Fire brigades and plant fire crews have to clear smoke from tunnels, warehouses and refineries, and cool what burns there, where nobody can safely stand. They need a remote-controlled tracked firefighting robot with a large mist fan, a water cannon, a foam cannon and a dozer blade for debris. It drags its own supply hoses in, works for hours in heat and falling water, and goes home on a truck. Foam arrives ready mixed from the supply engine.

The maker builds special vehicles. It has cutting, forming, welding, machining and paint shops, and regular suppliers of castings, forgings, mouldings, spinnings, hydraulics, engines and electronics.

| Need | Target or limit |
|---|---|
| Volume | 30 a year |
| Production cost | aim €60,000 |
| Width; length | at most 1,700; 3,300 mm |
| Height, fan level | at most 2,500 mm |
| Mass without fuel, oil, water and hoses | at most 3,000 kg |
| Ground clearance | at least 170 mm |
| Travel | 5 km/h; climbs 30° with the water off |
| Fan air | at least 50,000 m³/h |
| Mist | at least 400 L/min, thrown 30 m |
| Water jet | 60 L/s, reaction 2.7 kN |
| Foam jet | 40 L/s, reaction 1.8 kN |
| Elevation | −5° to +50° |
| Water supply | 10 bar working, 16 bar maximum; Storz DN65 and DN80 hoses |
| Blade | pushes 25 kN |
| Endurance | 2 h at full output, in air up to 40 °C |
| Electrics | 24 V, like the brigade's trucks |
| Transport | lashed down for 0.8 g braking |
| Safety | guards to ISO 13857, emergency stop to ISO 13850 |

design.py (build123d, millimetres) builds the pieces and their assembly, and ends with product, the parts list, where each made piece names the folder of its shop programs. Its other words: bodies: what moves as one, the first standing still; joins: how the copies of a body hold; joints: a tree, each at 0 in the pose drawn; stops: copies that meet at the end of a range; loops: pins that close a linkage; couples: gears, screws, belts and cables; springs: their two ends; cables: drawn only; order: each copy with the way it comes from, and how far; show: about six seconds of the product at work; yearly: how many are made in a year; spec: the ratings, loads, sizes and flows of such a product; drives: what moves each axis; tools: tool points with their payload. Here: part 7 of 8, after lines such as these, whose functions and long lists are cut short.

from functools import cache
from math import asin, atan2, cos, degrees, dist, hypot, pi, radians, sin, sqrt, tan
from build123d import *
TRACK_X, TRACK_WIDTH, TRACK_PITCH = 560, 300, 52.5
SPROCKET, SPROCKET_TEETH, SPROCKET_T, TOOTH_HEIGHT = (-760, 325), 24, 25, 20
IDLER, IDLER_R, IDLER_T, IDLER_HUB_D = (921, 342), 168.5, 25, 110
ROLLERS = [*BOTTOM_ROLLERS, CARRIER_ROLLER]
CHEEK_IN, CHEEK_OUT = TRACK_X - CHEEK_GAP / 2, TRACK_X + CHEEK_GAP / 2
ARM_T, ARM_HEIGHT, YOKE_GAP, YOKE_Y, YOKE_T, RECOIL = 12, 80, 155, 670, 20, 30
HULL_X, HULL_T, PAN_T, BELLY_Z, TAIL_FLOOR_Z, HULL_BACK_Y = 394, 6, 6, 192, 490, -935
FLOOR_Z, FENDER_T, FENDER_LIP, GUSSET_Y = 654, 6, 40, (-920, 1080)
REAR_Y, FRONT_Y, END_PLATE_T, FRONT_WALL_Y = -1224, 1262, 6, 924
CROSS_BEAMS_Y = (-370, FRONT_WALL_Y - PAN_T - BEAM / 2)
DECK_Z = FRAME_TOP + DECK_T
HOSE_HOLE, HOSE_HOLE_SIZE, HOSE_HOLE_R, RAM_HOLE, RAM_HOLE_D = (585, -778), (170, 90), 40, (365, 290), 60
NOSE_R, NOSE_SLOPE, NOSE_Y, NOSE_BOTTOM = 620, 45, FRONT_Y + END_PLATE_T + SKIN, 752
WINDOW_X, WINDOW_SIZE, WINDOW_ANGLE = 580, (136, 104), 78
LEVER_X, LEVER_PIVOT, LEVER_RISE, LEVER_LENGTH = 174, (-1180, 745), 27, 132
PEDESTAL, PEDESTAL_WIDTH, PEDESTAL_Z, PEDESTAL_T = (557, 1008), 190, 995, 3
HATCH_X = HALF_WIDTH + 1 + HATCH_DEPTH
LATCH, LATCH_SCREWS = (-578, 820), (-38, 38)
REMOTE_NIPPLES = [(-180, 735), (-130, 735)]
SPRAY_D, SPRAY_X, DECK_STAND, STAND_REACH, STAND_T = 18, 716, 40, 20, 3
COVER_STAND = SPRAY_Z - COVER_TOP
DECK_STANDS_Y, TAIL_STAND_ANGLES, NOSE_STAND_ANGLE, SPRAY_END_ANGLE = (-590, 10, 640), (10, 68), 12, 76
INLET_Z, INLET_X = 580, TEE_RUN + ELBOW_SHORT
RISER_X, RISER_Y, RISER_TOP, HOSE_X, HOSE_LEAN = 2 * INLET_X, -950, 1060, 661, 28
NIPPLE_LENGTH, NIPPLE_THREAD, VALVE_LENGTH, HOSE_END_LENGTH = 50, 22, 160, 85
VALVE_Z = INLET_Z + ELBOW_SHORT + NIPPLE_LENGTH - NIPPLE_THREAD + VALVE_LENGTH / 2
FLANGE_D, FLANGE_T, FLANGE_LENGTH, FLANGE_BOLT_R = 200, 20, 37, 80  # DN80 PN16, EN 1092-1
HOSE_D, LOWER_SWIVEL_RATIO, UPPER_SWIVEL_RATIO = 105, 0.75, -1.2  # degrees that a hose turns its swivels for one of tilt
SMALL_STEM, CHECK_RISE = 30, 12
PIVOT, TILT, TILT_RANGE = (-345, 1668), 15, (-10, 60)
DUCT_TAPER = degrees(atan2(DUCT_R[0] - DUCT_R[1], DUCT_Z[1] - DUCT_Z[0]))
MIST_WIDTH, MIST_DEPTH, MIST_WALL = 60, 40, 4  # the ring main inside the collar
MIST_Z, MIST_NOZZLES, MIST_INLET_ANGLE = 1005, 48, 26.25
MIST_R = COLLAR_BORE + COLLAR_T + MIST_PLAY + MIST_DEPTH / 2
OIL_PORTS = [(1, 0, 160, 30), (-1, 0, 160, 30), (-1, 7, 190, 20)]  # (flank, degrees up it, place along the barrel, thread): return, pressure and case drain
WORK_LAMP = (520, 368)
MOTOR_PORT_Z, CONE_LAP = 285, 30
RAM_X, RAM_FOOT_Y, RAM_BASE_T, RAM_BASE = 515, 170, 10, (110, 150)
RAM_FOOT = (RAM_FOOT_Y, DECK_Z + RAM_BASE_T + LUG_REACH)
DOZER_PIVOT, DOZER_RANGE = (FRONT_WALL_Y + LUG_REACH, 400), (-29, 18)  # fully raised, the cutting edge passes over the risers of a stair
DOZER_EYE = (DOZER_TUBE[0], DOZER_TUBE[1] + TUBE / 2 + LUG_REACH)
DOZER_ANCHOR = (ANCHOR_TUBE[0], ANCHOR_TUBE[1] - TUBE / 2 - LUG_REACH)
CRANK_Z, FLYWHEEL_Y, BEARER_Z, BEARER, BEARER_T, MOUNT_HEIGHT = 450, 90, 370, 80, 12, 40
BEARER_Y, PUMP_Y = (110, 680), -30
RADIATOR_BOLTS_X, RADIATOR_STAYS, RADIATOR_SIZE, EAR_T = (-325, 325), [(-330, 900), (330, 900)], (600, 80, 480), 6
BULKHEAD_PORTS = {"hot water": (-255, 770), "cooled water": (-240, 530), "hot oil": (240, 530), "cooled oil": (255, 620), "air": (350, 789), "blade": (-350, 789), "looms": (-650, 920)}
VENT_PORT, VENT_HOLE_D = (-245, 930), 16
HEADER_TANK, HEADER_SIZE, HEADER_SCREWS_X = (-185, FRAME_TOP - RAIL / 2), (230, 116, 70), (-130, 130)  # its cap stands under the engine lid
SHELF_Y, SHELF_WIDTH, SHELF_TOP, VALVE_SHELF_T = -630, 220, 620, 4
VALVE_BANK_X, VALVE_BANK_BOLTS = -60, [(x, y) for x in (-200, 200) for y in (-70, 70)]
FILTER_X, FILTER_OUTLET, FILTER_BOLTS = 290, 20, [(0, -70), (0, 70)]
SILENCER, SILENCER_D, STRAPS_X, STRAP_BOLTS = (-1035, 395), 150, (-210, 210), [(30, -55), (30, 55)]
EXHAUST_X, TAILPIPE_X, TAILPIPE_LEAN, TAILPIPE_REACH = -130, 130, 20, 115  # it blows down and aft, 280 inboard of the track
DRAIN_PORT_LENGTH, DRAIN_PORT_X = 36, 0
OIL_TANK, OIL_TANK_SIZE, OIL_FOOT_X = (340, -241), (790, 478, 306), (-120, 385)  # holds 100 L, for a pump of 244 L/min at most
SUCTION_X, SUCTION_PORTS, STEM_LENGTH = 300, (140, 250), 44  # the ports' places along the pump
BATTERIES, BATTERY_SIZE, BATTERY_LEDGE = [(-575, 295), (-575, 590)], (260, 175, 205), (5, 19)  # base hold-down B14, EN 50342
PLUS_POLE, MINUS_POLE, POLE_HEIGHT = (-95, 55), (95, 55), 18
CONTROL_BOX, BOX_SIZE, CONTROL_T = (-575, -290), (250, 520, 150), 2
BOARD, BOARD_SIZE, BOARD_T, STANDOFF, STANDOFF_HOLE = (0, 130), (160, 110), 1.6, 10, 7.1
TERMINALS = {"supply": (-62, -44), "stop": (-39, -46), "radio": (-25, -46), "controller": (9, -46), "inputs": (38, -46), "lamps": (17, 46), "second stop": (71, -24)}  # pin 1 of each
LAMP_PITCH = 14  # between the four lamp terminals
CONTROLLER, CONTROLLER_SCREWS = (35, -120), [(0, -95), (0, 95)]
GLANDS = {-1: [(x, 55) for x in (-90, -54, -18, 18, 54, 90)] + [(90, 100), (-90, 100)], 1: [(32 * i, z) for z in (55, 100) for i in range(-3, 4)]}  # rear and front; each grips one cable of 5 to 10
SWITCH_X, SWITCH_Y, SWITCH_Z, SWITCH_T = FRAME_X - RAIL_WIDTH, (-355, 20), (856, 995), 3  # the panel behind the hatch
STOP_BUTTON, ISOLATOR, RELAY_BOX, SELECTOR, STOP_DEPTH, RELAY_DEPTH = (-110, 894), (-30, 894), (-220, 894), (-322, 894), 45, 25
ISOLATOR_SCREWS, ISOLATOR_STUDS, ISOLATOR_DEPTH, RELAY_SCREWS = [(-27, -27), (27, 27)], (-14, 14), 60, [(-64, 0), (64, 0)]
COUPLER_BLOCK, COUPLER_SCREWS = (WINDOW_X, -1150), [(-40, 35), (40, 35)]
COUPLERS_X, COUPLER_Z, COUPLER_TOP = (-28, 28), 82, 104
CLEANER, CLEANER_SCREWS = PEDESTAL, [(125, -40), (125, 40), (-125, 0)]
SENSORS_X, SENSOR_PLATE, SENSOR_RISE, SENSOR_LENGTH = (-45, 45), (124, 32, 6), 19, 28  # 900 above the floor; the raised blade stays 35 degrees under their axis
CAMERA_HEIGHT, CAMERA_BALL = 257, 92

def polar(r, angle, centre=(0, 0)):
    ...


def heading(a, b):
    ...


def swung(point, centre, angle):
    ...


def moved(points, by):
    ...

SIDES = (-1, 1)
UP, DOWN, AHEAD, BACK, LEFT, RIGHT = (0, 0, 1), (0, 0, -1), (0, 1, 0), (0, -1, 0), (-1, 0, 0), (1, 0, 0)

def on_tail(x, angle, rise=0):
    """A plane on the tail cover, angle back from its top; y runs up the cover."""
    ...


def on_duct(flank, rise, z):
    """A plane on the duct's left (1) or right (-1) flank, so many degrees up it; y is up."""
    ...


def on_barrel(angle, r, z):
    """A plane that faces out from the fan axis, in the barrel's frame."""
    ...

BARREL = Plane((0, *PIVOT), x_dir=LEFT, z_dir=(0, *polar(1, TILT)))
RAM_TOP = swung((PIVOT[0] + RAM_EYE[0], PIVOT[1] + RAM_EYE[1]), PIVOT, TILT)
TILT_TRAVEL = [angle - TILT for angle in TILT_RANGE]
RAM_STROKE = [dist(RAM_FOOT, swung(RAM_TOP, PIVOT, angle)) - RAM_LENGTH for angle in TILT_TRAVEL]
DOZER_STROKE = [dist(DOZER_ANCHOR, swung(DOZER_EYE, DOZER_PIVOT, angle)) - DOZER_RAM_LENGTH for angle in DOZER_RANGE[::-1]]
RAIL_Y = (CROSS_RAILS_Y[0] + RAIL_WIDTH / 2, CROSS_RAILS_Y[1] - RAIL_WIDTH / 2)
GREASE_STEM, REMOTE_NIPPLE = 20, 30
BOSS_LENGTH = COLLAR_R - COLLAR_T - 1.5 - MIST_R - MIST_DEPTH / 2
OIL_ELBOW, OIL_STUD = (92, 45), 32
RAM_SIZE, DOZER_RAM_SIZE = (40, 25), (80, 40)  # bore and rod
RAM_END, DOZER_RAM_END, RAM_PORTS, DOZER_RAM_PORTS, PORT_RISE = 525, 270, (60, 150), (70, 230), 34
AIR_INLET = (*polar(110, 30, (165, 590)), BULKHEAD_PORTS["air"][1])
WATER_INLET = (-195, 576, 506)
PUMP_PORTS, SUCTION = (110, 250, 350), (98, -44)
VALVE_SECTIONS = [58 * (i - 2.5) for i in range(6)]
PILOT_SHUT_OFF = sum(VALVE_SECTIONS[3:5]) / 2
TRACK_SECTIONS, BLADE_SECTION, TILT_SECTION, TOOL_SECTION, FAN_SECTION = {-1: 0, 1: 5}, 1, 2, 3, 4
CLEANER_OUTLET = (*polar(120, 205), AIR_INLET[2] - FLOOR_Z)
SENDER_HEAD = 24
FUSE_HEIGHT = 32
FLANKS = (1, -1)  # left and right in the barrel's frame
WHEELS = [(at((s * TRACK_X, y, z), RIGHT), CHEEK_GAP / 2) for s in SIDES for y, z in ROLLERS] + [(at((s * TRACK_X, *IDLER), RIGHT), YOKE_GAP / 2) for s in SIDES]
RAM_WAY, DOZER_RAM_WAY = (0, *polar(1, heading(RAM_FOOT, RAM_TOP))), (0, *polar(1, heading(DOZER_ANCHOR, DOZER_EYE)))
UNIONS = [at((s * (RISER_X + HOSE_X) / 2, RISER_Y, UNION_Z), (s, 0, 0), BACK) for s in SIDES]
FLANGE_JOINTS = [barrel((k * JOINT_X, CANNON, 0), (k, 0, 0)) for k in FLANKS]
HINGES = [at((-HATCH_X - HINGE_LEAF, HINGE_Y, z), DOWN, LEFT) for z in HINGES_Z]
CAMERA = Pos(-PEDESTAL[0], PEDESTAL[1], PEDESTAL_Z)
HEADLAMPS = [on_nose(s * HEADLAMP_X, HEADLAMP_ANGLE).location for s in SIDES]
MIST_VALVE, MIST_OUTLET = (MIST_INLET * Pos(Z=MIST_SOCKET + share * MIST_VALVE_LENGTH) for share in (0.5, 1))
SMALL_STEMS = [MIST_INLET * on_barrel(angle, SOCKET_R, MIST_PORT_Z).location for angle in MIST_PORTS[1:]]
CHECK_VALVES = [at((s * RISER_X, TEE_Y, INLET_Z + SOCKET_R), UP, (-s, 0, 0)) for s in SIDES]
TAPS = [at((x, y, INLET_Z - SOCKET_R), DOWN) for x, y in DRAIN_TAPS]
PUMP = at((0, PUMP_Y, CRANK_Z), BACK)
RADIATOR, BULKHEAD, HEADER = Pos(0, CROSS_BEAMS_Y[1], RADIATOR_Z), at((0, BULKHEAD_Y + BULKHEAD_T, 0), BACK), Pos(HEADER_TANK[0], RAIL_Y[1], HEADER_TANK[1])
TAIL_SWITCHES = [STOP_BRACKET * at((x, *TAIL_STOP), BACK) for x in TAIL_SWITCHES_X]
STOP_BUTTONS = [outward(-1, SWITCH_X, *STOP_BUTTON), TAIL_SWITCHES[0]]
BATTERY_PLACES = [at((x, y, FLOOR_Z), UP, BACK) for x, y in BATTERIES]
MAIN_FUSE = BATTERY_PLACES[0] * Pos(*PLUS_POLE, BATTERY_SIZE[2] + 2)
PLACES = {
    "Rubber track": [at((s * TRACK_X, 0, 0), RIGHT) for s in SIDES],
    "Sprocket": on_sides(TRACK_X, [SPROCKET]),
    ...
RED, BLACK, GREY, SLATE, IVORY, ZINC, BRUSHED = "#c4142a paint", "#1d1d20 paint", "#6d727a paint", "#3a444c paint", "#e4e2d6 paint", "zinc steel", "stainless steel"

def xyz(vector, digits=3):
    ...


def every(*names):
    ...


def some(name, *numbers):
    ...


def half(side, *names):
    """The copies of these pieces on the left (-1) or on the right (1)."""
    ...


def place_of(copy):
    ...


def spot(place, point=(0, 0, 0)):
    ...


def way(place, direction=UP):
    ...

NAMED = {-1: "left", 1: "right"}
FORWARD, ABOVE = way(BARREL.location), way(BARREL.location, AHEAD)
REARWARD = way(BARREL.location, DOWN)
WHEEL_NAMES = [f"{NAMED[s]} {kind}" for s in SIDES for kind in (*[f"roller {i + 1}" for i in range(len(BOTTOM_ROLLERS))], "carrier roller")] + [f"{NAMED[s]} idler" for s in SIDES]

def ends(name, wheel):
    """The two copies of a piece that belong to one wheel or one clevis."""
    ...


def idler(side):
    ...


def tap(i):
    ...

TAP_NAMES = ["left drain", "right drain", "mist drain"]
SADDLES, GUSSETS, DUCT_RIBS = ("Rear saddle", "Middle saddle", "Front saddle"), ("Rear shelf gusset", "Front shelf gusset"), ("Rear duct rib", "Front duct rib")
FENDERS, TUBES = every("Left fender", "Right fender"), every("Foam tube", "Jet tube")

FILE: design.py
def joint(name, kind, host, body, point, axis, span=None, **more):
    return {"name": name, "type": kind, "on": host, "moves": body, "at": xyz(point), "axis": xyz(axis, 6), **({"range": [round(n, 2) for n in span]} if span else {}), **more}


def swing(foot, eye, pivot, travel):
    """How far a cylinder turns about its foot while its eye swings about the pivot."""
    turns = [heading(foot, swung(eye, pivot, travel[0] + (travel[1] - travel[0]) * i / 20)) - heading(foot, eye) for i in range(21)]
    return min(turns) - 0.5, max(turns) + 0.5


JOINTS = [
    joint("tilt", "hinge", "frame", "barrel", (0, *PIVOT), RIGHT, TILT_TRAVEL),
    joint("fan", "hinge", "barrel", "fan", (0, *PIVOT), REARWARD),  # anticlockwise from the guard, it blows forward
    joint("blade lift", "hinge", "frame", "blade", (0, *DOZER_PIVOT), RIGHT, DOZER_RANGE),
    joint("blade cylinder swing", "hinge", "frame", "blade cylinder", (0, *DOZER_ANCHOR), RIGHT, swing(DOZER_ANCHOR, DOZER_EYE, DOZER_PIVOT, DOZER_RANGE)),
    joint("blade stroke", "slide", "blade cylinder", "blade rod", (0, *DOZER_EYE), DOZER_RAM_WAY, DOZER_STROKE),
    joint("camera pan", "hinge", "frame", "camera fork", spot(CAMERA, (0, 0, 90)), UP, (-180, 180)),
    joint("camera tilt", "hinge", "camera fork", "camera head", spot(CAMERA, (0, 0, CAMERA_HEIGHT)), RIGHT, (-90, 90)),
    joint("mist valve", "hinge", "frame", "mist valve", spot(MIST_VALVE), UP, (0, 90)),
    *[joint(name, "hinge", "frame", name, spot(TAPS[i]), DOWN, (0, 90), holds_by=tap(i)) for i, name in enumerate(TAP_NAMES)],  # opened after use, with the three water valves
    joint("latch", "hinge", "hatch", "latch", (-HATCH_X, *LATCH), RIGHT, (0, 90), holds_by=every("Latch handle", "Latch body")),
    joint("hatch", "hinge", "frame", "hatch", spot(HINGES[0]), DOWN, (0, 180), after={"latch": 90}, holds_by="hand"),
    *[joint(name, "hinge", name.replace("idler", "yoke") if "idler" in name else "frame", name, spot(wheel), LEFT) for name, (wheel, _) in zip(WHEEL_NAMES, WHEELS)],
]
for s, side in NAMED.items():
    JOINTS += [
        joint(f"{side} track", "hinge", "frame", f"{side} sprocket", (s * TRACK_X, *SPROCKET), LEFT),
        joint(f"{side} recoil", "slide", "frame", f"{side} yoke", (s * TRACK_X, *IDLER), AHEAD, (-RECOIL, 0)),
        joint(f"{side} tilt cylinder swing", "hinge", "frame", f"{side} tilt cylinder", (s * RAM_X, *RAM_FOOT), RIGHT, swing(RAM_FOOT, RAM_TOP, PIVOT, TILT_TRAVEL)),
        joint(f"{side} tilt stroke", "slide", f"{side} tilt cylinder", f"{side} tilt rod", (s * RAM_X, *RAM_TOP), RAM_WAY, RAM_STROKE),
        joint(f"{side} cannon valve", "hinge", "frame", f"{side} cannon valve", (s * RISER_X, RISER_Y, VALVE_Z), RIGHT, (0, 90)),
        joint(f"{side} lever", "hinge", "frame", f"{side} lever", (s * LEVER_X, *LEVER_PIVOT), RIGHT, (-15, 15), holds_by=half(s, "Travel lever", "Lever valve")),
        joint(f"{side} lower swivel", "hinge", "frame", f"{side} hose foot", spot(UNIONS[s > 0]), RIGHT),
        joint(f"{side} upper swivel", "hinge", "barrel", f"{side} hose head", spot(FLANGE_JOINTS[s > 0], (0, 0, FLANGE_T)), RIGHT),
    ]


def drive(name, by, rated, peak, speed, brake=True):
    return {"joint": name, "by": by, "rated": rated, "peak": peak, "speed": speed, "brake": brake}


# Only the travel drives have a true brake: the cylinders are held by their holding valves, the camera and the water valves by worm gears
DRIVEN = [
    *[drive(f"{side} track", half(s, "Travel motor", "Travel hub"), 2500, 4700, 433) for s, side in NAMED.items()],  # 5 km/h in high range, the peak in low
    drive("tilt", half(-1, "Tilt cylinder", "Tilt rod"), 3500, 5700, 6.6),  # both cylinders, piped in parallel, pull 12 or push 20 kN each on a lever of 155 to 260
    drive("fan", every("Fan motor", "Fan motor shaft"), 110, 117, 15600, False),  # 2600 rpm
    drive("blade lift", every("Blade cylinder", "Blade rod"), 11000, 12400, 12),  # 75 kN of pull on a lever of 164 or more; 25 kN on the lowered edge ask 9850 N m
    drive("camera pan", every("Camera base", "Camera fork"), 6, 10, 60),
    drive("camera tilt", every("Camera fork", "Camera head"), 4, 6, 40),
    drive("mist valve", every("Mist valve", "Mist valve ball"), 35, 50, 8),
    *[drive(f"{side} cannon valve", half(s, "Cannon valve", "Cannon valve ball"), 80, 110, 5) for s, side in NAMED.items()],
]


def put(copies, direction=None, travel=60, path=None):
    copies = every(copies) if isinstance(copies, str) else copies
    if path:
        return [{"put": copies, "path": [xyz(move) for move in path]}]
    return [{"put": copies, **({"from": xyz(direction, 6), "travel": travel} if direction else {})}]


def fit(copies, travel=40, local=UP):
    """Puts each copy in along one of its own axes; those that come the same way go in one step."""
    ways = {}
    for copy in every(copies) if isinstance(copies, str) else copies:
        ways.setdefault(tuple(way(place_of(copy), local)), []).append(copy)
    return [step for direction, batch in ways.items() for step in put(batch, direction, travel)]


def singly(copies, travel):
    return [step for copy in (every(copies) if isinstance(copies, str) else copies) for step in fit([copy], travel)]


def outboard(name, travel=60):
    return [step for s in SIDES for step in put(half(s, name), (s, 0, 0), travel)]


def group(name, *steps):
    return [{"group": name, "steps": [step for part in steps for step in part]}]


def wheel_steps(i, body):
    """The axle goes through the wheel, and a bearing, a collar and a seal go on from each side."""
    axle = some("Roller axle", i + 1) if i < idler(-1) else some("Idler axle", i - idler(-1) + 1)
    steps = body + put(axle, RIGHT, 200)
    for inner, outer, collar, seal in zip(*(ends(name, i) for name in ("Wheel bearing inner ring", "Wheel bearing outer ring", "Axle collar", "Wheel seal"))):
        steps += fit([inner, outer], 45) + fit([collar], 20) + fit([seal], 20)
    return steps


def lugs(forks, direction, travel):
    """Two lugs for each of these clevises, and the pin's stop on one of them."""
    return put([lug for i in forks for lug in ends("Clevis lug", i)], direction, travel) + fit(some("Pin stop", *[i + 1 for i in forks]), 20)


def pinned(i):
    return fit(some("Clevis pin", i + 1), 85) + fit(some("Clevis nut", i + 1), 30) + fit([every("Pin nipple", "Grease stem")[i]], 10)


def frame_steps():
    """Hull, upper frame and both track frames, welded in a jig."""
    return [
        put("Belly pan"), fit("Drain port"), put("Cross beam", UP, 400), put("Push beam", UP, 200), put("Hull side", UP, 400), put("Anchor tube", UP, 120), put("Engine bearer", UP, 650), put("Valve shelf", UP, 350),
        put("Left fender", LEFT), put("Right fender", RIGHT), put("Rear plate", BACK), fit("Bumper", 60, BACK), put("Front plate", AHEAD), outboard("Rear gusset"), outboard("Front gusset"),
        put("Post", UP, 300), group("bulkhead", put("Bulkhead"), fit("Fan ring")), put(["@bulkhead"], UP, 800), put(every("Inner rail", "Outer rail"), UP), put(every("Rear rail", "Front rail"), UP), put(every("Leg pad", "Cylinder pad"), UP),
        put("Riser bracket", BACK, 400), put("Valve fork", UP, 300), put("Tank bracket", UP, 550), put("Switch panel", path=[(15, 0, 0), (0, 0, 200)]),
        lugs((4, 5), AHEAD, 450), lugs((6,), DOWN, 650),
        outboard("Drive tube", 320), outboard("Inner cheek", 320), outboard("Track beam", 320), outboard("Adjuster seat", 320), put(some("Guide bar", 1, 2), LEFT, 320), put(some("Guide bar", 5, 6), RIGHT, 320),
        outboard("Outer cheek", 150), put(some("Guide bar", 3, 4, 7, 8), AHEAD, 600), outboard("Skirt post", 120), outboard("Lashing post", 120),
    ]

def track_steps(s):
    side, out, i = NAMED[s], (s, 0, 0), idler(s)
    wheels = range((s > 0) * len(ROLLERS), (1 + (s > 0)) * len(ROLLERS))
    return [
        put(half(s, "Travel motor", "Travel hub"), out, 450), put(half(s, "Travel motor screw"), path=[(-s * 200, 0, 0), (0, 0, 110), (0, 500, 0), (0, 0, 800)]), put(half(s, "Sprocket"), out, 240), fit(half(s, "Sprocket screw"), 60),
        group(f"{side} idler", wheel_steps(i, put(half(s, "Idler hub")) + put(half(s, "Idler disc"), out, 100))),
        group(f"{side} yoke", put(half(s, "Yoke plate")), put(half(s, "Yoke arm"), AHEAD), put([f"@{side} idler"], AHEAD, 260), fit(ends("Axle bolt, thread lock", i), 45),
              put(half(s, "Recoil spring"), BACK), put(half(s, "Track adjuster"), BACK, 300), put(half(s, "Adjuster nut"), AHEAD, 35)),
        put([f"@{side} yoke"], AHEAD, 1000), put(half(s, "Adjuster bolt"), path=[(0, -45, 0), (0, 0, 160), (s * 300, 0, 0)]),
        *[group(WHEEL_NAMES[k], wheel_steps(k, put(some("Track roller", k + 1)))) for k in wheels],
        *[put([f"@{WHEEL_NAMES[k]}"], DOWN, 120) for k in wheels[:-1]], put([f"@{WHEEL_NAMES[wheels[-1]]}"], path=[(0, 0, 110), (s * 320, 0, 0)]),
        fit([copy for k in wheels for copy in ends("Axle bolt, thread lock", k)], 45),
        [{"put": half(s, "Rubber track"), "in_place": "wound"}],  # levered on over the wheels while the adjuster is slack
        group(f"{side} skirt", put(half(s, "Track skirt")), fit(half(s, "Skirt nut"), 10)), put([f"@{side} skirt"], out, 80), fit(half(s, "Skirt screw, thread lock")), fit(half(s, "Lashing eye"), 80), fit(half(s, "Lashing eye screw")), fit(half(s, "Access plate"), 80), fit(half(s, "Access plate screw, thread lock")),
    ]


def fuel_tank_steps():
    return [
        group("fuel tank", put("Tank shell"), put("Tank lid", UP, 300), fit(some("Filler boss", 2)), fit(some("Outlet boss", 4) + some("Drain boss", 3, 4, 5)), fit(some("Level gauge", 2)), fit(some("Gauge screw", 3, 4)),
              fit("Fuel sender", 240)),
        put(["@fuel tank"], path=[(0, 0, 25), (-400, 0, 0), (0, 0, 400)]), put("Tank screw, thread lock", path=[(0, 0, 70), (340, 0, 0)]), fit(some("Drain plug", 2), 20),
    ]


def oil_tank_steps():
    """It goes down between the inner rails, over the pump, and then aside onto the fender."""
    screws = every("Oil tank screw, thread lock")
    return [
        group("oil tank", put("Oil tank shell"), put("Tank baffle", UP, 320), put("Oil tank lid", UP, 320), fit(some("Filler boss", 1)), fit(some("Outlet boss", 1, 2, 3)), fit(some("Drain boss", 1, 2)),
              fit(some("Level gauge", 1)), fit(some("Gauge screw", 1, 2)), fit(every("Suction stem") + some("Oil drain stem", 1), 20)),
        put(["@oil tank"], path=[(0, 0, 2), (-OIL_TANK[0], 0, 0), (0, 0, 450)]), put(screws[:2], UP, 400), put(screws[2:], path=[(0, 0, 70), (340, 0, 0)]), fit(every("Return stem", "Case drain stem"), 20),
    ]


def feed_steps(s):
    """The pipes below and above the valve are two weldments, made before it is screwed in between them"""
    name, first = f"{NAMED[s]} water feed", 2 + s
    return [
        group(name, put(half(s, "Tee")), put(half(s, "Outer socket"), BACK), put(some("Inlet elbow", first), (-s, 0, 0)), put(half(s, "Inner socket"), BACK), put(some("Inlet elbow", first + 1), AHEAD),
              put(some("Pipe nipple", first), UP), put(half(s, "Cannon valve", "Cannon valve ball"), UP), put(some("Pipe nipple", first + 1), UP), put(half(s, "Riser pipe"), UP),
              put(some("Riser elbow", first), UP), put(half(s, "Riser union", "Union sleeve"), (s, 0, 0)), put(some("Riser elbow", first + 1), (s, 0, 0)), fit(half(s, "Hose ferrule")),
              fit(half(s, "Check valve"), 15), put(tap(s > 0), DOWN, 15)),
        put([f"@{name}"], UP, 550), put(some("Riser clamp", first), path=[(0, 0, 102), (0, 100, 0), (0, 0, 300)]), put(some("Riser clamp", first + 1), BACK, 300), fit(half(s, "Riser clamp screw"), 160),
    ]


def control_box_steps():
    """Gland nuts and radio go in through the rim, and then aside under it."""
    nuts = [put([nut], path=[(0, -s * 45, 0), (-x / 6, 0, 0), (0, 0, 170)]) for nut, (s, x) in zip(every("Gland nut"), [(s, x) for s in SIDES for x, _ in GLANDS[s]])]
    return group("control box", put("Control box"), fit("Standoff", 170, DOWN), outboard("Control box side"), put("Control box rim", UP), fit("Cable gland", 15), *nuts,
                 put("Radio", path=[(0, 0, 15), (20, 0, 0), (0, 0, 170)]), put(every("Power board", "Controller", "Slope sensor"), UP, 170), fit("Board screw", 170), put("Lid gasket", UP),
                 fit("Lid spacer", 10), put("Control box lid", UP), fit("Lid screw, thread lock", 20))


def power_steps():
    return [
        put(some("Oil drain stem", 2), path=[(0, 95, 95), (0, 0, 900)]), fit(some("Drain plug", 1), 20),
        fit(every("Bulkhead grommet", "Vent grommet"), 15), fit("Radiator buffer", 25), put("Buffer nut", path=[(0, -65, 0), (0, 0, 300)]),
        put("Radiator", path=[(0, 0, 2), (0, 9.5, 0), (0, 0, 600)]), fit("Radiator screw, thread lock", 25), put("Engine mount", UP, 700),
        group("power pack", put("Engine"), fit("Pump"), fit("Pump screw")), put(["@power pack"], path=[(0, 0, 2), (0, -69, 0), (0, 0, 850)]), fit("Engine bolt"), fit("Fuel stem", 16),
        put("Header tank", UP, 100), fit("Header tank screw, thread lock", 20),
        put(every("Valve bank", "Oil filter"), UP, 450), fit("Shelf screw", 35), *[put(every("Shelf nut")[s > 0::2], path=[(0, 0, -45), (-90, 0, 0), (0, s * 90, 0), (0, 0, 520)]) for s in SIDES], *oil_tank_steps(),
        group("silencer", put("Silencer"), outboard("Silencer strap", 160)), put(["@silencer"], DOWN, 320), singly("Silencer bolt, thread lock", 250),
        put("Air cleaner", UP, 400), fit("Air cleaner screw, thread lock", 20), put("Siren", UP, 400), fit("Siren screw, thread lock", 20), put("Coupler block", UP, 400), fit("Coupler screw", 20),
        *feed_steps(-1), *feed_steps(1),
        group("mist feed", put("Mist socket"), put(every("Mist valve", "Mist valve ball"), AHEAD), fit(every("Mist stem", "Spray stem"), 20), put(tap(2), DOWN, 15)),
        put(["@mist feed"], UP, 550), fit("Large coupling"), fit("Small coupling"),
        *[put(half(s, "Lever valve", "Travel lever"), UP, 400) for s in SIDES], put("Lever valve screw", path=[(0, 25, 0), (0, 0, 420)]),
        *[group(battery, put([battery]), put([clamp], UP, 230)) + put([f"@{battery}"], path=[(0, 0, 42), (-360, 0, 0)]) for battery, clamp in zip(every("Battery"), every("Battery clamp"))],
        put("Battery clamp screw", path=[(0, 0, 250), (-340, 0, 0)]), fit("Battery fuse", 20),
        control_box_steps(), put(["@control box"], path=[(0, 0, 42), (-360, 0, 0)]), put("Control box screw, thread lock", path=[(0, 0, 170), (-420, 0, 0)]),
        fit(some("Stop button", 1) + every("Selector", "Isolator", "Relay box"), 80), fit(some("Switch nut", 1, 3), 50), fit("Switch screw, thread lock", 20),
        group("tail stop", put("Stop bracket"), fit(some("Stop button", 2) + every("Start switch"), 60), fit(some("Switch nut", 2, 4), 80)), put(["@tail stop"], UP, 300), fit("Stop bracket screw, thread lock", 20),
    ]


def blade_steps():
    return [
        group("blade", put("Dozer blade"), put(every("Dozer arm", "Dozer rib"), BACK), put("Dozer tube", RIGHT, 1100), put("Wing beam", RIGHT, 1400), fit("Arm boss"), fit("Arm bush"), lugs((7,), UP, 400),
              fit("Cutting edge"), fit("Edge bolt"), fit("Edge nut", 20)),
        put(every("Blade cylinder", "Blade rod"), DOZER_RAM_WAY, 650), pinned(6), put(["@blade"], AHEAD, 450), pinned(4), pinned(5),
        put(some("Clevis pin", 8), path=[(90, 0, 0), (0, -110, 0), (0, 0, -300)]), put(some("Clevis nut", 8), path=[(-50, 0, 0), (0, -110, 0), (0, 0, -300)]), fit(some("Grease stem", 2), 10), fit("Remote nipple"),
    ]


def barrel_steps():
    flank = {k: way(BARREL.location, (k, 0, 0)) for k in FLANKS}
    return [
        group("fan support", put("Core tube"), put("Bearing plate", REARWARD), fit("Guide vane", 60, RIGHT)),
        group("spindle", put("Spindle"), put(some("Fan bearing inner ring", 1) + some("Fan bearing outer ring", 1), REARWARD, 160), put("Bearing sleeve", FORWARD, 250),
              put(some("Fan bearing inner ring", 2) + some("Fan bearing outer ring", 2), FORWARD, 90), put("Bearing cap", REARWARD, 150), fit("Bearing cap screw"), fit(every("Fan key", "Coupling key"), 70, RIGHT)),
        group("impeller", put("Fan boss"), put(some("Hub half", 1), REARWARD), put("Hub spacer", REARWARD), put("Fan blade", REARWARD), put(some("Hub half", 2), REARWARD),
              fit(every("Hub screw", "Hub rim screw"), 75), fit("Hub rim nut", 20)),
        group("collar", put("Collar flange"), put("Collar liner", FORWARD), fit("Ring stay", 40, RIGHT), put("Mist ring", FORWARD, 120), fit("Mist boss"), put("Collar shell", FORWARD, 450), put("Collar face", FORWARD),
              fit("Mist nozzle", 20), fit("Purge screw", 15), fit("Frost plug", 45), fit("Mist elbow", 25)),
        *[group(f"{side} trunnion", put(half(s, "Trunnion box")), fit(half(s, "Trunnion"), 140)) for s, side in NAMED.items()],
        group("barrel", put("Duct"), put(["@fan support"], REARWARD, 700), *[put(half(-k, rib), way(BARREL.location * Rot(Y=-2 * k * DUCT_TAPER)), 480) for rib in DUCT_RIBS for k in FLANKS],
              put("Duct flange", FORWARD), put("Bell mouth", REARWARD), *[put([f"@{side} trunnion"], (s, 0, 0), 170) for s, side in NAMED.items()],
              fit("Cylinder shelf", 60, RIGHT), put(every(*GUSSETS), ABOVE, 120), lugs((2, 3), way(BARREL.location, BACK), 60),
              fit("Cannon web", 60, RIGHT), fit(every(*SADDLES), 120, AHEAD), put(TUBES[:1], way(BARREL.location, (1, 1, 0)), 80), put(TUBES[1:], way(BARREL.location, (-1, 1, 0)), 80),
              put("Cannon elbow", ABOVE, 200), put(some("Pipe nipple", 5, 6), FORWARD), *[put(half(-k, "Cannon flange"), flank[k]) for k in FLANKS],
              put(["@spindle"], REARWARD, 600), fit("Sleeve screw"), put("Coupling housing", FORWARD, 620), fit("Coupling housing screw", 120), put("Jaw coupling", FORWARD, 620),
              put(every("Fan motor", "Fan motor shaft"), FORWARD, 550), fit("Fan motor screw", 200), fit("Oil elbow"), singly("Oil elbow nut", 35), fit("Drain elbow"), fit("Drain elbow nut", 35),
              put("Tail cone", FORWARD, 320), fit("Tail cone screw, thread lock", 20),
              put(["@impeller"], REARWARD, 350), fit("Fan washer"), fit("Fan nut"), fit("Hub cap"), put("Fan guard", REARWARD), fit("Guard screw", 20),
              put(every("Foam branch", "Jet nozzle"), FORWARD), put(["@collar"], FORWARD, 520), singly("Collar screw", 25), fit("Work lamp", 20)),
    ]


def upper_steps():
    steps = [group("deck", put("Deck"), put("Deck well", DOWN), fit("Deck nut", 10), fit(every("Deck grommet", "Hose grommet")), fit("Antenna"), fit("Antenna nut", 20)), put(["@deck"], UP), fit("Deck screw, thread lock", 15), fit(every("Filler", "Oil filler"), 90),
             put(every("Engine lid", "Valve lid", "Battery lid"), UP), fit("Deck lid screw, thread lock", 15)]
    for s, side in NAMED.items():
        first, second = ([cheek, web] for cheek, web in zip(half(s, "Leg cheek"), half(s, "Leg web")))
        steps += [
            *[group(cheek, put([cheek]), put([web], inward)) for (cheek, web), inward in ((first, RIGHT), (second, LEFT))],
            group(f"{side} leg", put(half(s, "Leg foot")), put([f"@{first[0]}"], UP), put(half(s, "Leg back", "Leg front"), RIGHT), put([f"@{second[0]}"], RIGHT), fit(half(s, "Leg boss"), 80),
                  fit(half(s, "Pivot bearing inner ring", "Pivot bearing outer ring"), 80, DOWN)),
            put([f"@{side} leg"], UP), fit(half(s, "Leg bolt")), put(half(s, "Cylinder foot"), UP), lugs((s > 0,), UP, 60), fit(half(s, "Cylinder foot bolt")),
        ]
    steps += [*barrel_steps(), put(["@barrel"], UP, 900), put("Pivot shim", AHEAD, 70), fit("Pivot pin", 130), fit("Pivot bolt", 160), fit("Keeper plate"), fit("Keeper screw, thread lock", 20)]
    for s, side in NAMED.items():
        steps += [
            put(half(s, "Tilt cylinder", "Tilt rod"), path=[(0, *polar(100, heading(RAM_FOOT, RAM_TOP) - 90)), (s * 400, 0, 0)]), pinned(s > 0), pinned(2 + (s > 0)),
            put(half(s, "Flange gasket"), (s, 0, 0)), put(half(s, "Hose flange", "Hose elbow"), (s, 0, 0)), singly(half(s, "Flange bolt"), 61), singly(half(s, "Flange nut"), 20),
            fit(half(s, "Upper hose end")), fit(half(s, "Ferrule seal")), fit(half(s, "Lower hose end")), fit(half(s, "Hose clamp"), 60, AHEAD), fit(half(s, "Hose clamp bolt"), 50), fit(half(s, "Hose clamp nut"), 20),
        ]
    return steps


def cover_steps():
    return [
        group("tail cover", put("Tail cover"), fit("Hood"), fit("Hood plate"), fit("Hood screw", 20)),
        put(["@tail cover"], path=[(0, *polar(110, 180 - LEVER_RISE)), (0, -400, 0)]), fit("Tail screw, thread lock", 15),
        *[group(f"{side} pedestal", put(half(s, "Pedestal")), fit(half(s, "Pedestal nut"), 10)) for s, side in NAMED.items()],
        group("nose cover", put("Nose cover"), put("Grille rail", UP), put("Grille slat", UP), put("Sensor plate", UP), fit("Range sensor"), put(["@left pedestal", "@right pedestal"], UP), put("Pedestal cheek", UP),
              *[put(half(s, "Headlamp", "Headlamp lens"), way(HEADLAMPS[0])) for s in SIDES], fit("Headlamp nut", 20)),
        put(["@nose cover"], UP, 300), fit("Nose screw, thread lock", 15), group("intake", put("Intake flange"), put("Intake neck", UP)), put(["@intake"], UP), fit("Intake screw, thread lock", 15), put("Intake cap", UP),
        put(every("Camera base", "Camera fork", "Camera head", "Camera window"), UP), *[put(half(s, "Camera screw"), path=[(0, 0, 27), (s * 120, 0, 0)]) for s in SIDES],
        put("Left panel", LEFT), put("Right panel", RIGHT), fit("Panel screw, thread lock", 15), fit("Marker lamp"), fit("Marker screw", 15),
        group("hatch", put("Hatch"), fit("Hatch vent"), fit("Hatch vent screw", 15), put(every("Latch body", "Latch handle"), LEFT), fit("Latch screw", 15), put("Latch cam", RIGHT), fit("Cam screw, thread lock"),
              *[put([base, leaf], LEFT) for base, leaf in zip(every("Hinge base"), every("Hinge leaf"))], fit("Hinge leaf screw", 15)),
        put(["@hatch"], path=[(0, 40, 0), (-80, 0, 0)]), fit("Hinge base screw", 15), put("Left edging", LEFT, 80), put("Right edging", RIGHT, 80), fit("Edging screw, thread lock", 15),
    ]


def spray_steps():
    stands = every("Cover tube stand")
    steps = [group("cross line", put("Cross tube"), fit(stands[6:], 30, DOWN)), put(["@cross line"], way(place_of(stands[-1])))]
    for s, side in NAMED.items():
        steps += [group(f"{side} spray line", put(half(s, "Spray tube")), fit(half(s, "Deck tube stand") + stands[3 * (s > 0):][:3], 30, DOWN),
                        put(half(s, "Corner nozzle"), (0, *polar(1, -NOSE_SLOPE))), fit(f"{side.title()} tail nozzle", 30, BACK)), put([f"@{side} spray line"], (s, 0, 0), 100)]
    return steps + [fit(every("Deck stand screw", "Cover stand screw"), 20)]


ORDER = [step for part in (*frame_steps(), *track_steps(-1), *track_steps(1), *fuel_tank_steps(), *blade_steps(), *power_steps(), *upper_steps(), *cover_steps(), *spray_steps()) for step in part]


def laid(d, *corners, body="frame", frame=Location()):
    """Stations of a cable that runs straight from corner to corner, and round them at a little over three diameters."""
    points = [Vector(spot(frame, corner)) for corner in corners]
    ways = [(b - a).normalized() for a, b in zip(points, points[1:])]
    stations = [(points[0], ways[0])]
    for corner, into, onward in zip(points[1:], ways, ways[1:]):
        lead = 3.1 * d * tan(radians(into.get_angle(onward)) / 2)
        stations += [(corner - into * lead, into), (corner + onward * lead, onward)]
    return [[body, xyz(point, 1), xyz(direction)] for point, direction in stations + [(points[-1], ways[-1])]]


def cable(d, *corners, finish="black rubber", then=(), **where):
    return {"d": d, "finish": finish, "through": laid(d, *corners, **where) + list(then)}


def on_hose(side, end, reach):
    """The body of a cannon hose's foot (0) or head (1), and a place so far along the hose from it; y points into the loop."""
    name, r = (("Lower hose end", 370), ("Upper hose end", 610))[end]
    return f"{NAMED[side]} hose {('foot', 'head')[end]}", PLACES[name][side > 0] * Pos(0, r, HOSE_END_LENGTH) * Rot(X=-degrees(reach / r)) * Pos(Y=-r) * Rot(Y=180 * end)


def beside_hose(side, inboard, inside, places=None):
    """Stations beside a cannon's hose: at its two ties, or at these places (end, reach)."""
    return [[body, spot(place, (-side * inboard, inside, 0)), way(place)] for body, place in (on_hose(side, *where) for where in places or enumerate(HOSE_TIES))]


def loop(side, d, offset, start, end, finish=BRUSHED):
    """A line that rises through the deck, follows the inside of the cannon's hose, and runs on along the barrel."""
    return cable(d, *start, (*start[-1][:2], DECK_Z + 30), finish=finish, then=beside_hose(side, *offset) + laid(d, *end, body="barrel", frame=BARREL.location))


def cannon_hose(side):
    return {"d": HOSE_D, "finish": BRUSHED, "through": beside_hose(side, 0, 0, [(0, 0), *enumerate(HOSE_TIES), (1, 0)])}


def hose_tie(side, end):
    """A band round a cannon's hose and the lines inside its loop."""
    body, place = on_hose(side, end, HOSE_TIES[end])
    lean = 90 + side * 15
    rounds = [((0, 0), HOSE_D / 2 + 3, (70, 125, 180, 235, 290)), (polar(68, lean), 32 - 5 * side, (290, 360, 430)), ((0, 0), HOSE_D / 2 + 3, (70,))]
    return {"d": 6, "finish": BRUSHED, "through": [[body, spot(place, (*polar(r, lean + a, centre), 0)), way(place, (*polar(1, lean + a + 90), 0))] for centre, r, angles in rounds for a in angles]}


def to_elbow(i):
    """The way down from the loop to an oil elbow on the duct's flank."""
    flank, rise, z, _ = OIL_PORTS[i]
    return [(flank * (590 - 4 * rise), 195 + 5 * rise, 55), *[spot(on_duct(flank, rise, z).location, (0, OIL_ELBOW[1] + run, OIL_ELBOW[0])) for run in (45, 0)]]


def in_duct(i, d, port):
    flank, seat = OIL_PORTS[i][0], on_duct(*OIL_PORTS[i][:3]).location
    return cable(d, spot(seat, (0, 0, -OIL_STUD)), spot(seat, (0, 0, -90)), (flank * 165, 0, MOTOR_PORT_Z + port), (flank * 70, 0, MOTOR_PORT_Z + port), body="barrel", frame=BARREL.location)


def valve_port(section, row, z):
    """Up from a work port of the valve bank: row -1 is the rear one."""
    return [(VALVE_BANK_X + VALVE_SECTIONS[section], SHELF_Y + 25 * row, height) for height in (SHELF_TOP + 128, z)]


def pilot_lines(side, section):
    """From a travel lever's valve to both ends of its track's spool, and to the bank's pilot supply and drain."""
    x = VALVE_BANK_X + VALVE_SECTIONS[section]
    lane = x - side * 29
    caps = [[(lane, -800, z), (lane, y - 45, z), (x, y, z), (x, y, SHELF_TOP + 81)] for y, z in ((SHELF_Y - 90, 735), (SHELF_Y + 90, 760))]
    feeds = [[(lane, -800, z), (lane, SHELF_Y - 55, z)] for z in (637, 650)]
    return [cable(8, (side * LEVER_X + dx, LEVER_PIVOT[0] + 50, z), (side * LEVER_X + dx, -1080, z), (side * 125 + dx, -1000, z), (side * 125 + dx, -890, z), *end)
            for (z, dx), end in zip([(z, dx) for z in (700, 672) for dx in (-9, 9)], caps + feeds)]


def to_ram(d, name, body, bore, port, *corners):
    """A line that ends on a cylinder and swings with it."""
    return cable(d, *corners, then=laid(d, *[(0, bore / 2 + PORT_RISE + reach, port) for reach in (12, 0)], body=body, frame=place_of(name)))


def gland(end, i, reach):
    """A point so far outside a gland of the control box: end -1 is the rear one."""
    x, z = GLANDS[end][i]
    return CONTROL_BOX[0] + x, CONTROL_BOX[1] + end * (BOX_SIZE[1] / 2 + reach), FLOOR_Z + z


def from_controller(end, i, socket, reach):
    x, y = CONTROL_BOX[0] + CONTROLLER[0] + socket[0], CONTROL_BOX[1] + CONTROLLER[1] + socket[1]
    return [(x, y, FLOOR_Z + STANDOFF + 58), (x, y, 780), (*gland(end, i, -90)[:2], 780), gland(end, i, -28), gland(end, i, reach)]


def terminal(name, along=0, z=745, ahead=0):
    """Up from a terminal block of the power board."""
    x, y = (sum(n) for n in zip(CONTROL_BOX, BOARD, TERMINALS[name], (along, ahead)))
    return [(x, y, BOARD_TOP), (x, y, z)]


def pole(battery, which, z):
    """Up from a battery's pole."""
    x, y, top = spot(BATTERY_PLACES[battery], (*which, BATTERY_SIZE[2] + POLE_HEIGHT))
    return [(x, y, top), (x, y, z)]


def behind_panel(place, depth, reach, along=0):
    """Inboard from the back of a part on the switch panel."""
    return [(depth + run - SWITCH_X, place[0] + along, place[1]) for run in (0, reach)]


def from_nipple(i, y):
    """Back from a grease nipple in the front plate."""
    x, z = REMOTE_NIPPLES[i]
    return [(x, FRONT_Y + END_PLATE_T - REMOTE_NIPPLE, z), (x, y, z)]


def through(port, *y, aside=(0, 0)):
    """Points in line with a port of the bulkhead."""
    return [(x, along, z) for x, z in moved([BULKHEAD_PORTS[port]], aside) for along in y]


def to_sensor(i):
    return [spot(PLACES["Range sensor"][i], (0, 0, -SENSOR_LENGTH - run)) for run in (70, 0)]


def to_stem(i, x):
    """In along a pin of the blade's cylinder."""
    tip = spot(PLACES["Grease stem"][i], (0, 0, GREASE_STEM))
    return [(x, *tip[1:]), tip]


HOSE_TIES = (165, 330)  # from the foot and from the head of a cannon's hose
BOARD_TOP, RED_LEAD = FLOOR_Z + STANDOFF + BOARD_T + 10, "red rubber"
MOTOR_PORT_X, LOOM_Z = CHEEK_IN - 128, 954  # leads cross the engine bay at this height, 140 above the exhaust
RADIATOR_BACK = CROSS_BEAMS_Y[1] - RADIATOR_SIZE[1] / 2
SENDER_PLUG = spot(place_of("Fuel sender-1"), (0, 0, SENDER_HEAD))
*SUCTION_TAILS, RETURN_TAIL, DRAIN_TAIL, SUMP_TAIL, PORT_TAIL = (spot(place_of(stem), (0, 0, STEM_LENGTH)) for stem in every("Suction stem", "Return stem", "Case drain stem", "Oil drain stem"))
FUEL_TAILS = [spot(stem, (0, 0, 30)) for stem in PLACES["Fuel stem"]]
EARTH = (150, 80, 585)  # stud on the engine
# Hoses and pipes are drawn like cables, without their end fittings; the travel drives' drain and two-speed lines and the load-sensing line run beside their main hoses
# A cannon's hose is 960 long and may bend to a radius of 270. On its two swivels it bows from a radius of 550 at -10 degrees of tilt to 290 at 60, and isn't twisted.
# The lines beside it slide in their ties, and have 120 of slack under the deck.
WATER = [
    *[cannon_hose(s) for s in SIDES], *[hose_tie(s, end) for s in SIDES for end in (0, 1)],
    loop(-1, 36, (5, 76), [spot(MIST_OUTLET, (0, 0, STEM_LENGTH)), (0, -894, INLET_Z), (-130, -850, 880), (-330, -798, 880), (-610, -798, 880)],
         [(650, 272, -60), (595, 272, 230), (*polar(499, MIST_INLET_ANGLE), 760), spot(on_barrel(MIST_INLET_ANGLE, MIST_R + MIST_DEPTH / 2 + BOSS_LENGTH, MIST_Z).location, (-60, 0, 62))]),
    *[cable(10, *[spot(SMALL_STEMS[2 + (s > 0)], (0, 0, z)) for z in (SMALL_STEM, 110)], (s * 110, -1100, 815), (s * 660, -1100, 830), spot(on_tail(s * SPRAY_X, SPRAY_END_ANGLE + 8, -70).location),
            spot(on_tail(s * SPRAY_X, SPRAY_END_ANGLE, COVER_STAND).location, (0, -46, -24)), finish=BRUSHED) for s in SIDES],
    *[cable(10, *[spot(CHECK_VALVES[s > 0], (x, 0, CHECK_RISE)) for x in (SMALL_STEM, 70)], *[spot(SMALL_STEMS[s > 0], (0, 0, z)) for z in (88, SMALL_STEM)], finish=BRUSHED)
      for s in SIDES],  # so the sprays run whenever any inlet is charged, whatever the valves and the controller do
]
OIL = [
    *[cable(60, tail, (*tail[:2], CRANK_Z + SUCTION[1]), spot(PUMP, (*SUCTION, port))) for tail, port in zip(SUCTION_TAILS, SUCTION_PORTS)],  # tank, pump, valve bank, filter, cooler, tank
    *[cable(d, (0, PUMP_Y - port, CRANK_Z + 98), (0, PUMP_Y - port, 631), (-110, out, 631), (x, back, 700), (x, y, 700), (VALVE_BANK_X - 180, y, 700))
      for port, d, out, x, back, y in zip(PUMP_PORTS, (26, 26, 16), (-240, -320, -400), (-355, -325, -297), (-370, -410, -450), (-665, -630, -598))],
    cable(42, (VALVE_BANK_X + 180, SHELF_Y, 656), (FILTER_X - 68, SHELF_Y, 656)),
    cable(42, (FILTER_X, SHELF_Y, SHELF_TOP - FILTER_OUTLET), (FILTER_X, SHELF_Y, 465), (358, -350, 465), (358, 230, 465), (340, 450, 520), *through("hot oil", 690, RADIATOR_BACK)),
    cable(42, *through("cooled oil", RADIATOR_BACK, 715), (RETURN_TAIL[0], 500, RETURN_TAIL[2]), RETURN_TAIL),
    *[cable(20, *valve_port(k, -1, 815), *[(VALVE_BANK_X + VALVE_SECTIONS[k], -788, z) for z in (815, SPROCKET[1])], (s * MOTOR_PORT_X, -788, SPROCKET[1])) for s, k in TRACK_SECTIONS.items()],
    *[cable(20, *valve_port(k, 1, 815), (x, y, 815), (x, y, SPROCKET[1]), (x, -732, SPROCKET[1]), (s * MOTOR_PORT_X, -732, SPROCKET[1])) for (s, k), (x, y) in zip(TRACK_SECTIONS.items(), ((-205, -475), (160, -503)))],
    *[to_ram(14, "Blade cylinder-1", "blade cylinder", DOZER_RAM_SIZE[0], port, *valve_port(BLADE_SECTION, row, z), (-322, -300, z), (-322, 450, z),
             *through("blade", 700, y, aside=(0, -10 * row)), (-150, y, low + 40), (-70, y, low))
      for row, z, y, low, port in zip(SIDES, (935, 860), (965, 935), (655, 550), DOZER_RAM_PORTS)],
    *[to_ram(14, half(s, "Tilt cylinder")[0], f"{side} tilt cylinder", RAM_SIZE[0], port, *valve_port(TILT_SECTION, row, z), *[(-100, 85, z)] * (s > 0), (s * x, 85 if s > 0 else -400, z), (s * x, RAM_HOLE[1], z),
             (s * x, RAM_HOLE[1], DECK_Z + 60 + port), (s * (RAM_X - 70), RAM_HOLE[1], DECK_Z + 75 + port))
      for s, side in NAMED.items() for row, x, z, port in zip((1, -1), (RAM_HOLE[0] + 9, RAM_HOLE[0] - 9), (885, 905), RAM_PORTS)],
    *[cable(16, *valve_port(TOOL_SECTION, row, z), *[(*p, z) for p in turns], (s * WINDOW_X + x, -835, z), *[(s * WINDOW_X + x, y, FLOOR_Z + COUPLER_Z) for y in (-1000, COUPLER_BLOCK[1] + 20)])
      for s, turns in ((-1, ((-120, -770), (-215, -835))), (1, ((-20, -835),))) for row, x, z in zip(SIDES, COUPLERS_X, (805, 830))],  # each block takes pressure and return
    *[line for s, k in TRACK_SECTIONS.items() for line in pilot_lines(s, k)],
    loop(-1, 26, (36, 59), [*valve_port(FAN_SECTION, 1, 935), (-60, -715, 935), (-455, -715, 925), (-560, -765, 925)], to_elbow(0)),  # fan return
    loop(1, 26, (6, 70), [*valve_port(FAN_SECTION, -1, 900), (250, -802, 900), (610, -802, 900)], to_elbow(1)),  # fan pressure
    loop(1, 16, (29, 60), [DRAIN_TAIL, (DRAIN_TAIL[0], -600, DRAIN_TAIL[2]), (575, -765, 860)], to_elbow(2)),  # case drain, straight into the tank
    in_duct(0, 26, 0), in_duct(1, 26, -16), in_duct(2, 16, 16),
    cable(16, SUMP_TAIL, (*SUMP_TAIL[:2], 400), (DRAIN_PORT_X, -620, 340), spot(PLACES["Oil drain stem"][1], (0, 0, STEM_LENGTH + 35)), PORT_TAIL),  # the tank's drain, falling all the way
]
GREASE = [  # the second line passes the blade's pivot, so that it only bends as the blade is lifted
    cable(6, *from_nipple(0, 1180), (90, 1180, DOZER_ANCHOR[1]), *to_stem(0, 90)),
    cable(6, *from_nipple(1, 1190), (-130, 985, 640), (-130, 985, 480), then=laid(6, (-130, 1050, 370), (-130, 1100, 355), (120, 1100, 355), *to_stem(1, 120), body="blade")),
]
ENGINE_LINES = [
    *[cable(12, tail, (290, *tail[1:]), (290, y, 620), (215, y, 620)) for tail, y in zip(FUEL_TAILS, (540, 450))],  # fuel and its return
    cable(36, (-115, 660, BULKHEAD_PORTS["hot water"][1]), *through("hot water", 660, RADIATOR_BACK)), cable(36, WATER_INLET, *through("cooled water", 660, RADIATOR_BACK)),  # coolant
    cable(8, *[(VENT_PORT[0], y, VENT_PORT[1]) for y in (RADIATOR_BACK, RAIL_Y[1] - 4)]), cable(16, spot(HEADER, (0, -30, -HEADER_SIZE[2])), (HEADER_TANK[0], 705, 700), (-115, 705, 700)),  # the header tank's vent and filling lines
    cable(52, spot(Pos(*CLEANER, FLOOR_Z), CLEANER_OUTLET), *through("air", 911.5, 696.8), AIR_INLET),
    cable(66, (-215, 190, 770), (-215, 70, 770), (EXHAUST_X, -200, SILENCER[1]), (EXHAUST_X, SILENCER[0] + SILENCER_D / 2 + 15, SILENCER[1]), finish=BRUSHED),  # exhaust, in its lagging
]

# Rails. 24 V comes from two 12 V 70 Ah batteries in series and the engine's 55 A alternator, through a slow 300 A fuse on the plus pole and the isolator, on 50 mm2.
# The batteries' minus goes to the engine and to the power board, and a strap joins engine and frame.
#   Starter, 24 V 350 A while it cranks: from the isolator to its solenoid's contact.
#   Relay box, from the isolator, with a 30 A fuse each for the starter's solenoid, the glow plugs and the power board's 6 mm2 lead. The controller works the start and glow
#     relays at the command of the handset or the start switch, and cranks only while the engine stands and the handset's levers are centred.
#   Logic, 24 V 7.5 A behind fuse F1 of the power board: the controller, and through it camera (1.3 A), range sensors, slope sensor, tank senders, encoders and the three water valves
#     (0.9 A each): 6.7 A in all.
#   Drives, 24 V 10 A behind F2 and the relays K1 and K2 in series: the controller's outputs to the six valve sections (0.75 A each), the pilot shut-off (0.7 A), the nozzle's
#     motor (1.3 A), the governor (1.5 A), the fuel solenoid and the coils of the start and glow relays. With either relay open the engine stops, the spools centre, the holding
#     valves shut and the travel brakes spring on; the controller sees this rail fall, and shuts the water valves. The body's sprays pass no valve, and run on.
#   Lamps, 24 V 7 A behind F3, on the board's MOSFETs: headlamps 2.3 A, work lamps 1.5 A, flashing lamps 0.5 A, siren 1.3 A.
#   Radio, 12 V 0.7 A from the board's converter. The camera's video lead goes straight to it.
# Each relay's coil is fed through its own contacts of both stop buttons and of the radio. The controller reads both relays' break contacts, and won't start while one has stuck.
# One stop button stands beside the hand levers, the other under the hatch; in work the handset, or the loss of its signal, opens the radio's stop contacts.
# The selector under the hatch: in remote the hand levers have no pilot oil. In local it bridges the radio's contacts, and the controller ignores the handset, opens the pilot
#   shut-off and obeys the start switch, so the robot is driven without its radio.
# A loom of several leads is drawn as one cable that branches outside its gland
# The encoders of the travel drives and the cylinders, and the valves' potentiometers, go to the controller's inputs.
# Above its slope limit the controller shuts both cannon valves, and lets the tracks climb no further until they are closed; in local it shuts the hand levers' pilot oil off until then.
WIRING = [
    cable(13, *pole(0, MINUS_POLE, 920), (-565, 270, 920), (-565, 615, 920), *pole(1, PLUS_POLE, 920)[::-1]),  # link between the batteries
    cable(13, *pole(1, MINUS_POLE, LOOM_Z), (-462, 440, LOOM_Z), (-462, 125, LOOM_Z), (EARTH[0], 55, LOOM_Z), (EARTH[0], 55, 700), EARTH),  # minus to the engine
    cable(9, (165, 420, 345), (275, 420, 290), (HULL_X - BEARER_T, 420, 330)),  # engine to frame, past its rubber mounts

    cable(13, spot(MAIN_FUSE, (0, 0, FUSE_HEIGHT)), pole(0, PLUS_POLE, 936)[1], (-575, 320, 930), (-575, 150, 920), *behind_panel(ISOLATOR, ISOLATOR_DEPTH, 73, ISOLATOR_STUDS[1])[::-1], finish=RED_LEAD),
    cable(13, *behind_panel(ISOLATOR, ISOLATOR_DEPTH, 100, ISOLATOR_STUDS[0]), (-450, -40, LOOM_Z), (-100, 36, LOOM_Z), (205, 36, LOOM_Z), (205, 36, 530), (205, 120, 530), finish=RED_LEAD),  # starter
    cable(8, *behind_panel(ISOLATOR, ISOLATOR_DEPTH, 40, ISOLATOR_STUDS[0]), *behind_panel(RELAY_BOX, RELAY_DEPTH, 75, 18)[::-1], finish=RED_LEAD),  # isolator to the relay box
    cable(8, *behind_panel(RELAY_BOX, RELAY_DEPTH, 130, -18), (-450, -60, LOOM_Z), (-100, 22, LOOM_Z), (185, 22, LOOM_Z), (185, 22, 600), (205, 90, 565), (205, 120, 565)),  # starter's solenoid and glow plugs
    cable(5, *from_controller(1, 12, (26, 62), 45), (-511, 15, 862), (-560, -190, 862), *behind_panel(RELAY_BOX, RELAY_DEPTH, 95, -6)[::-1]),  # the relays' coils
    cable(6, *behind_panel(RELAY_BOX, RELAY_DEPTH, 90, 6), (-500, -150, 872), (-468, 40, 862), gland(1, 6, 70), gland(1, 6, -30), (-485, -150, 735), *terminal("supply")[::-1], finish=RED_LEAD),  # the board's supply
    cable(6, *terminal("supply", 9.5, gland(1, 13, 0)[2]), gland(1, 13, -150), gland(1, 13, 45), (-485, 60, 880), (-455, 100, 910), (-455, 470, 910), *pole(1, MINUS_POLE, 910)[::-1]),  # and its return
    cable(5, *terminal("stop", 0, gland(1, 7, 0)[2]), gland(1, 7, -60), gland(1, 7, 45), (-671, 15, 835), (-630, -60, 845), *behind_panel(STOP_BUTTON, STOP_DEPTH, 33)[::-1]),  # stop buttons
    cable(5, *terminal("stop", 5, gland(-1, 7, 0)[2]), gland(-1, 7, -250), gland(-1, 7, 330), (-670, -960, 800), (-480, -1030, 865), (480, -1030, 865), *[spot(STOP_BUTTONS[1], (0, 0, -STOP_DEPTH - run)) for run in (90, 0)]),
    cable(5, *[spot(switch, (0, 0, -STOP_DEPTH - run)) for switch, runs in zip(TAIL_SWITCHES, ((0, 40), (40, 0))) for run in runs]),  # the start switch's leads run in that loom
    cable(6, *terminal("radio", 2.5, gland(1, 8, 0)[2] + 14), gland(1, 8, -90), gland(1, 8, 50), (-639, 20, 825), (-620, -290, 840), *behind_panel(SELECTOR, STOP_DEPTH, 35)[::-1]),
    *[cable(4, *terminal("second stop", 0, 735, 5 * i), (-600, -200 + 60 * i, 735), gland(end, 7, -50), gland(end, 7, -10)) for i, end in enumerate(SIDES)],  # second channel: to the buttons' looms, the radio and the controller
    cable(5, *terminal("second stop", 0, 722, 12.5), (-630, -320, 722), (-640, -375, 730), (-640, -375, 712)), cable(5, *terminal("second stop", 0, 768, 23), (-498, -378, 768), (-498, -378, 722)),
    cable(5, (-645, -455, 712), (-645, -455, 790), (-607, -130, 790), gland(1, 9, -30), gland(1, 9, 55), (-575, 40, 900)),  # video, from the camera's loom
    cable(6, *terminal("radio", 7.5, 712), (-650, -310, 690), (-655, -355, 690)),  # radio: supply and stop contact
    cable(5, (-655, -400, 712), (-655, -400, 740), (-582, -380, 745), (-582, -380, 722)),  # CAN
    cable(5, (-497, -260, 690), (-497, -260, 740), (-497, -352, 740), (-497, -352, 722)),  # slope sensor
    cable(8, *terminal("controller", 5, 755), (-562, -362, 755), (-562, -362, 722)), cable(6, *terminal("inputs", 7.5, 755), (-510, -362, 755), (-510, -362, 722)),
    cable(8, *from_controller(-1, 5, (40, 28), 70), (-420, -630, 790), (-232, -630, 790), (-232, -630, SHELF_TOP + 110)),  # valve bank
    cable(5, *[(-232, SHELF_Y, z) for z in (SHELF_TOP + 110, 805)], *[(VALVE_BANK_X + PILOT_SHUT_OFF, SHELF_Y, z) for z in (805, SHELF_TOP + 160)]),
    cable(8, *from_controller(-1, 4, (28, 28), 130), (-480, -840, 780), (-212, -850, 780), (-212, RISER_Y + 42, 780)),  # water valves, from one to the next
    cable(6, (-175, RISER_Y, 790), (175, RISER_Y, 790)), cable(6, (212, RISER_Y - 42, 750), (212, -1030, 750), (0, -1095, 750), (0, -1095, 708)),
    cable(6, *from_controller(-1, 1, (-40, 28), 110), (-375, -700, 680), (-375, -760, 600), (-375, -760, SPROCKET[1] + 72)),  # travel drives
    cable(6, *from_controller(-1, 0, (-46, 34), 150), (-385, -720, 680), (-350, -825, 540), (375, -825, 540), (375, -760, 500), (375, -760, SPROCKET[1] + 72)),
    loop(-1, 8, (29, 79), [*terminal("lamps", LAMP_PITCH - 2.5, 790), (*gland(-1, 2, -90)[:2], 790), gland(-1, 2, -28), gland(-1, 2, 205)], [(575, 235, 60), (545, 130, 220), (WORK_LAMP[0], 62, 290), (WORK_LAMP[0], 62, WORK_LAMP[1] - 42)], "black rubber"),
    loop(1, 8, (25, 76), [*from_controller(-1, 3, (-18, 28), 140), (-470, -725, 860), (-370, -725, 880), (-250, -760, 955), (380, -725, 955), (545, -725, 955), (545, -780, 990)],
         [(-545, 235, 20), (-480, 215, 150), (-470, 190, 330), (-481, 215, 993), (-481, 280, 993)], "black rubber"),  # nozzle motor
    cable(6, (-470, 190, 330), (-500, 110, 270), (-WORK_LAMP[0], 62, 290), (-WORK_LAMP[0], 62, WORK_LAMP[1] - 42), body="barrel", frame=BARREL.location),
    cable(8, *from_controller(1, 4, (20, 62), 70), (-530, 95, LOOM_Z), (-40, 58, LOOM_Z), (-40, 58, 760), (-40, FLYWHEEL_Y + 30, 760)),  # engine: fuel solenoid, governor, senders, alternator
    cable(8, *from_controller(1, 3, (-20, 62), 70), (-575, 40, 950), (-672, 250, 950), (-672, 600, 945), *through("looms", 720, 830, aside=(10, 0)), (-PEDESTAL[0], PEDESTAL[1], 900), (-PEDESTAL[0], PEDESTAL[1], PEDESTAL_Z)),  # camera
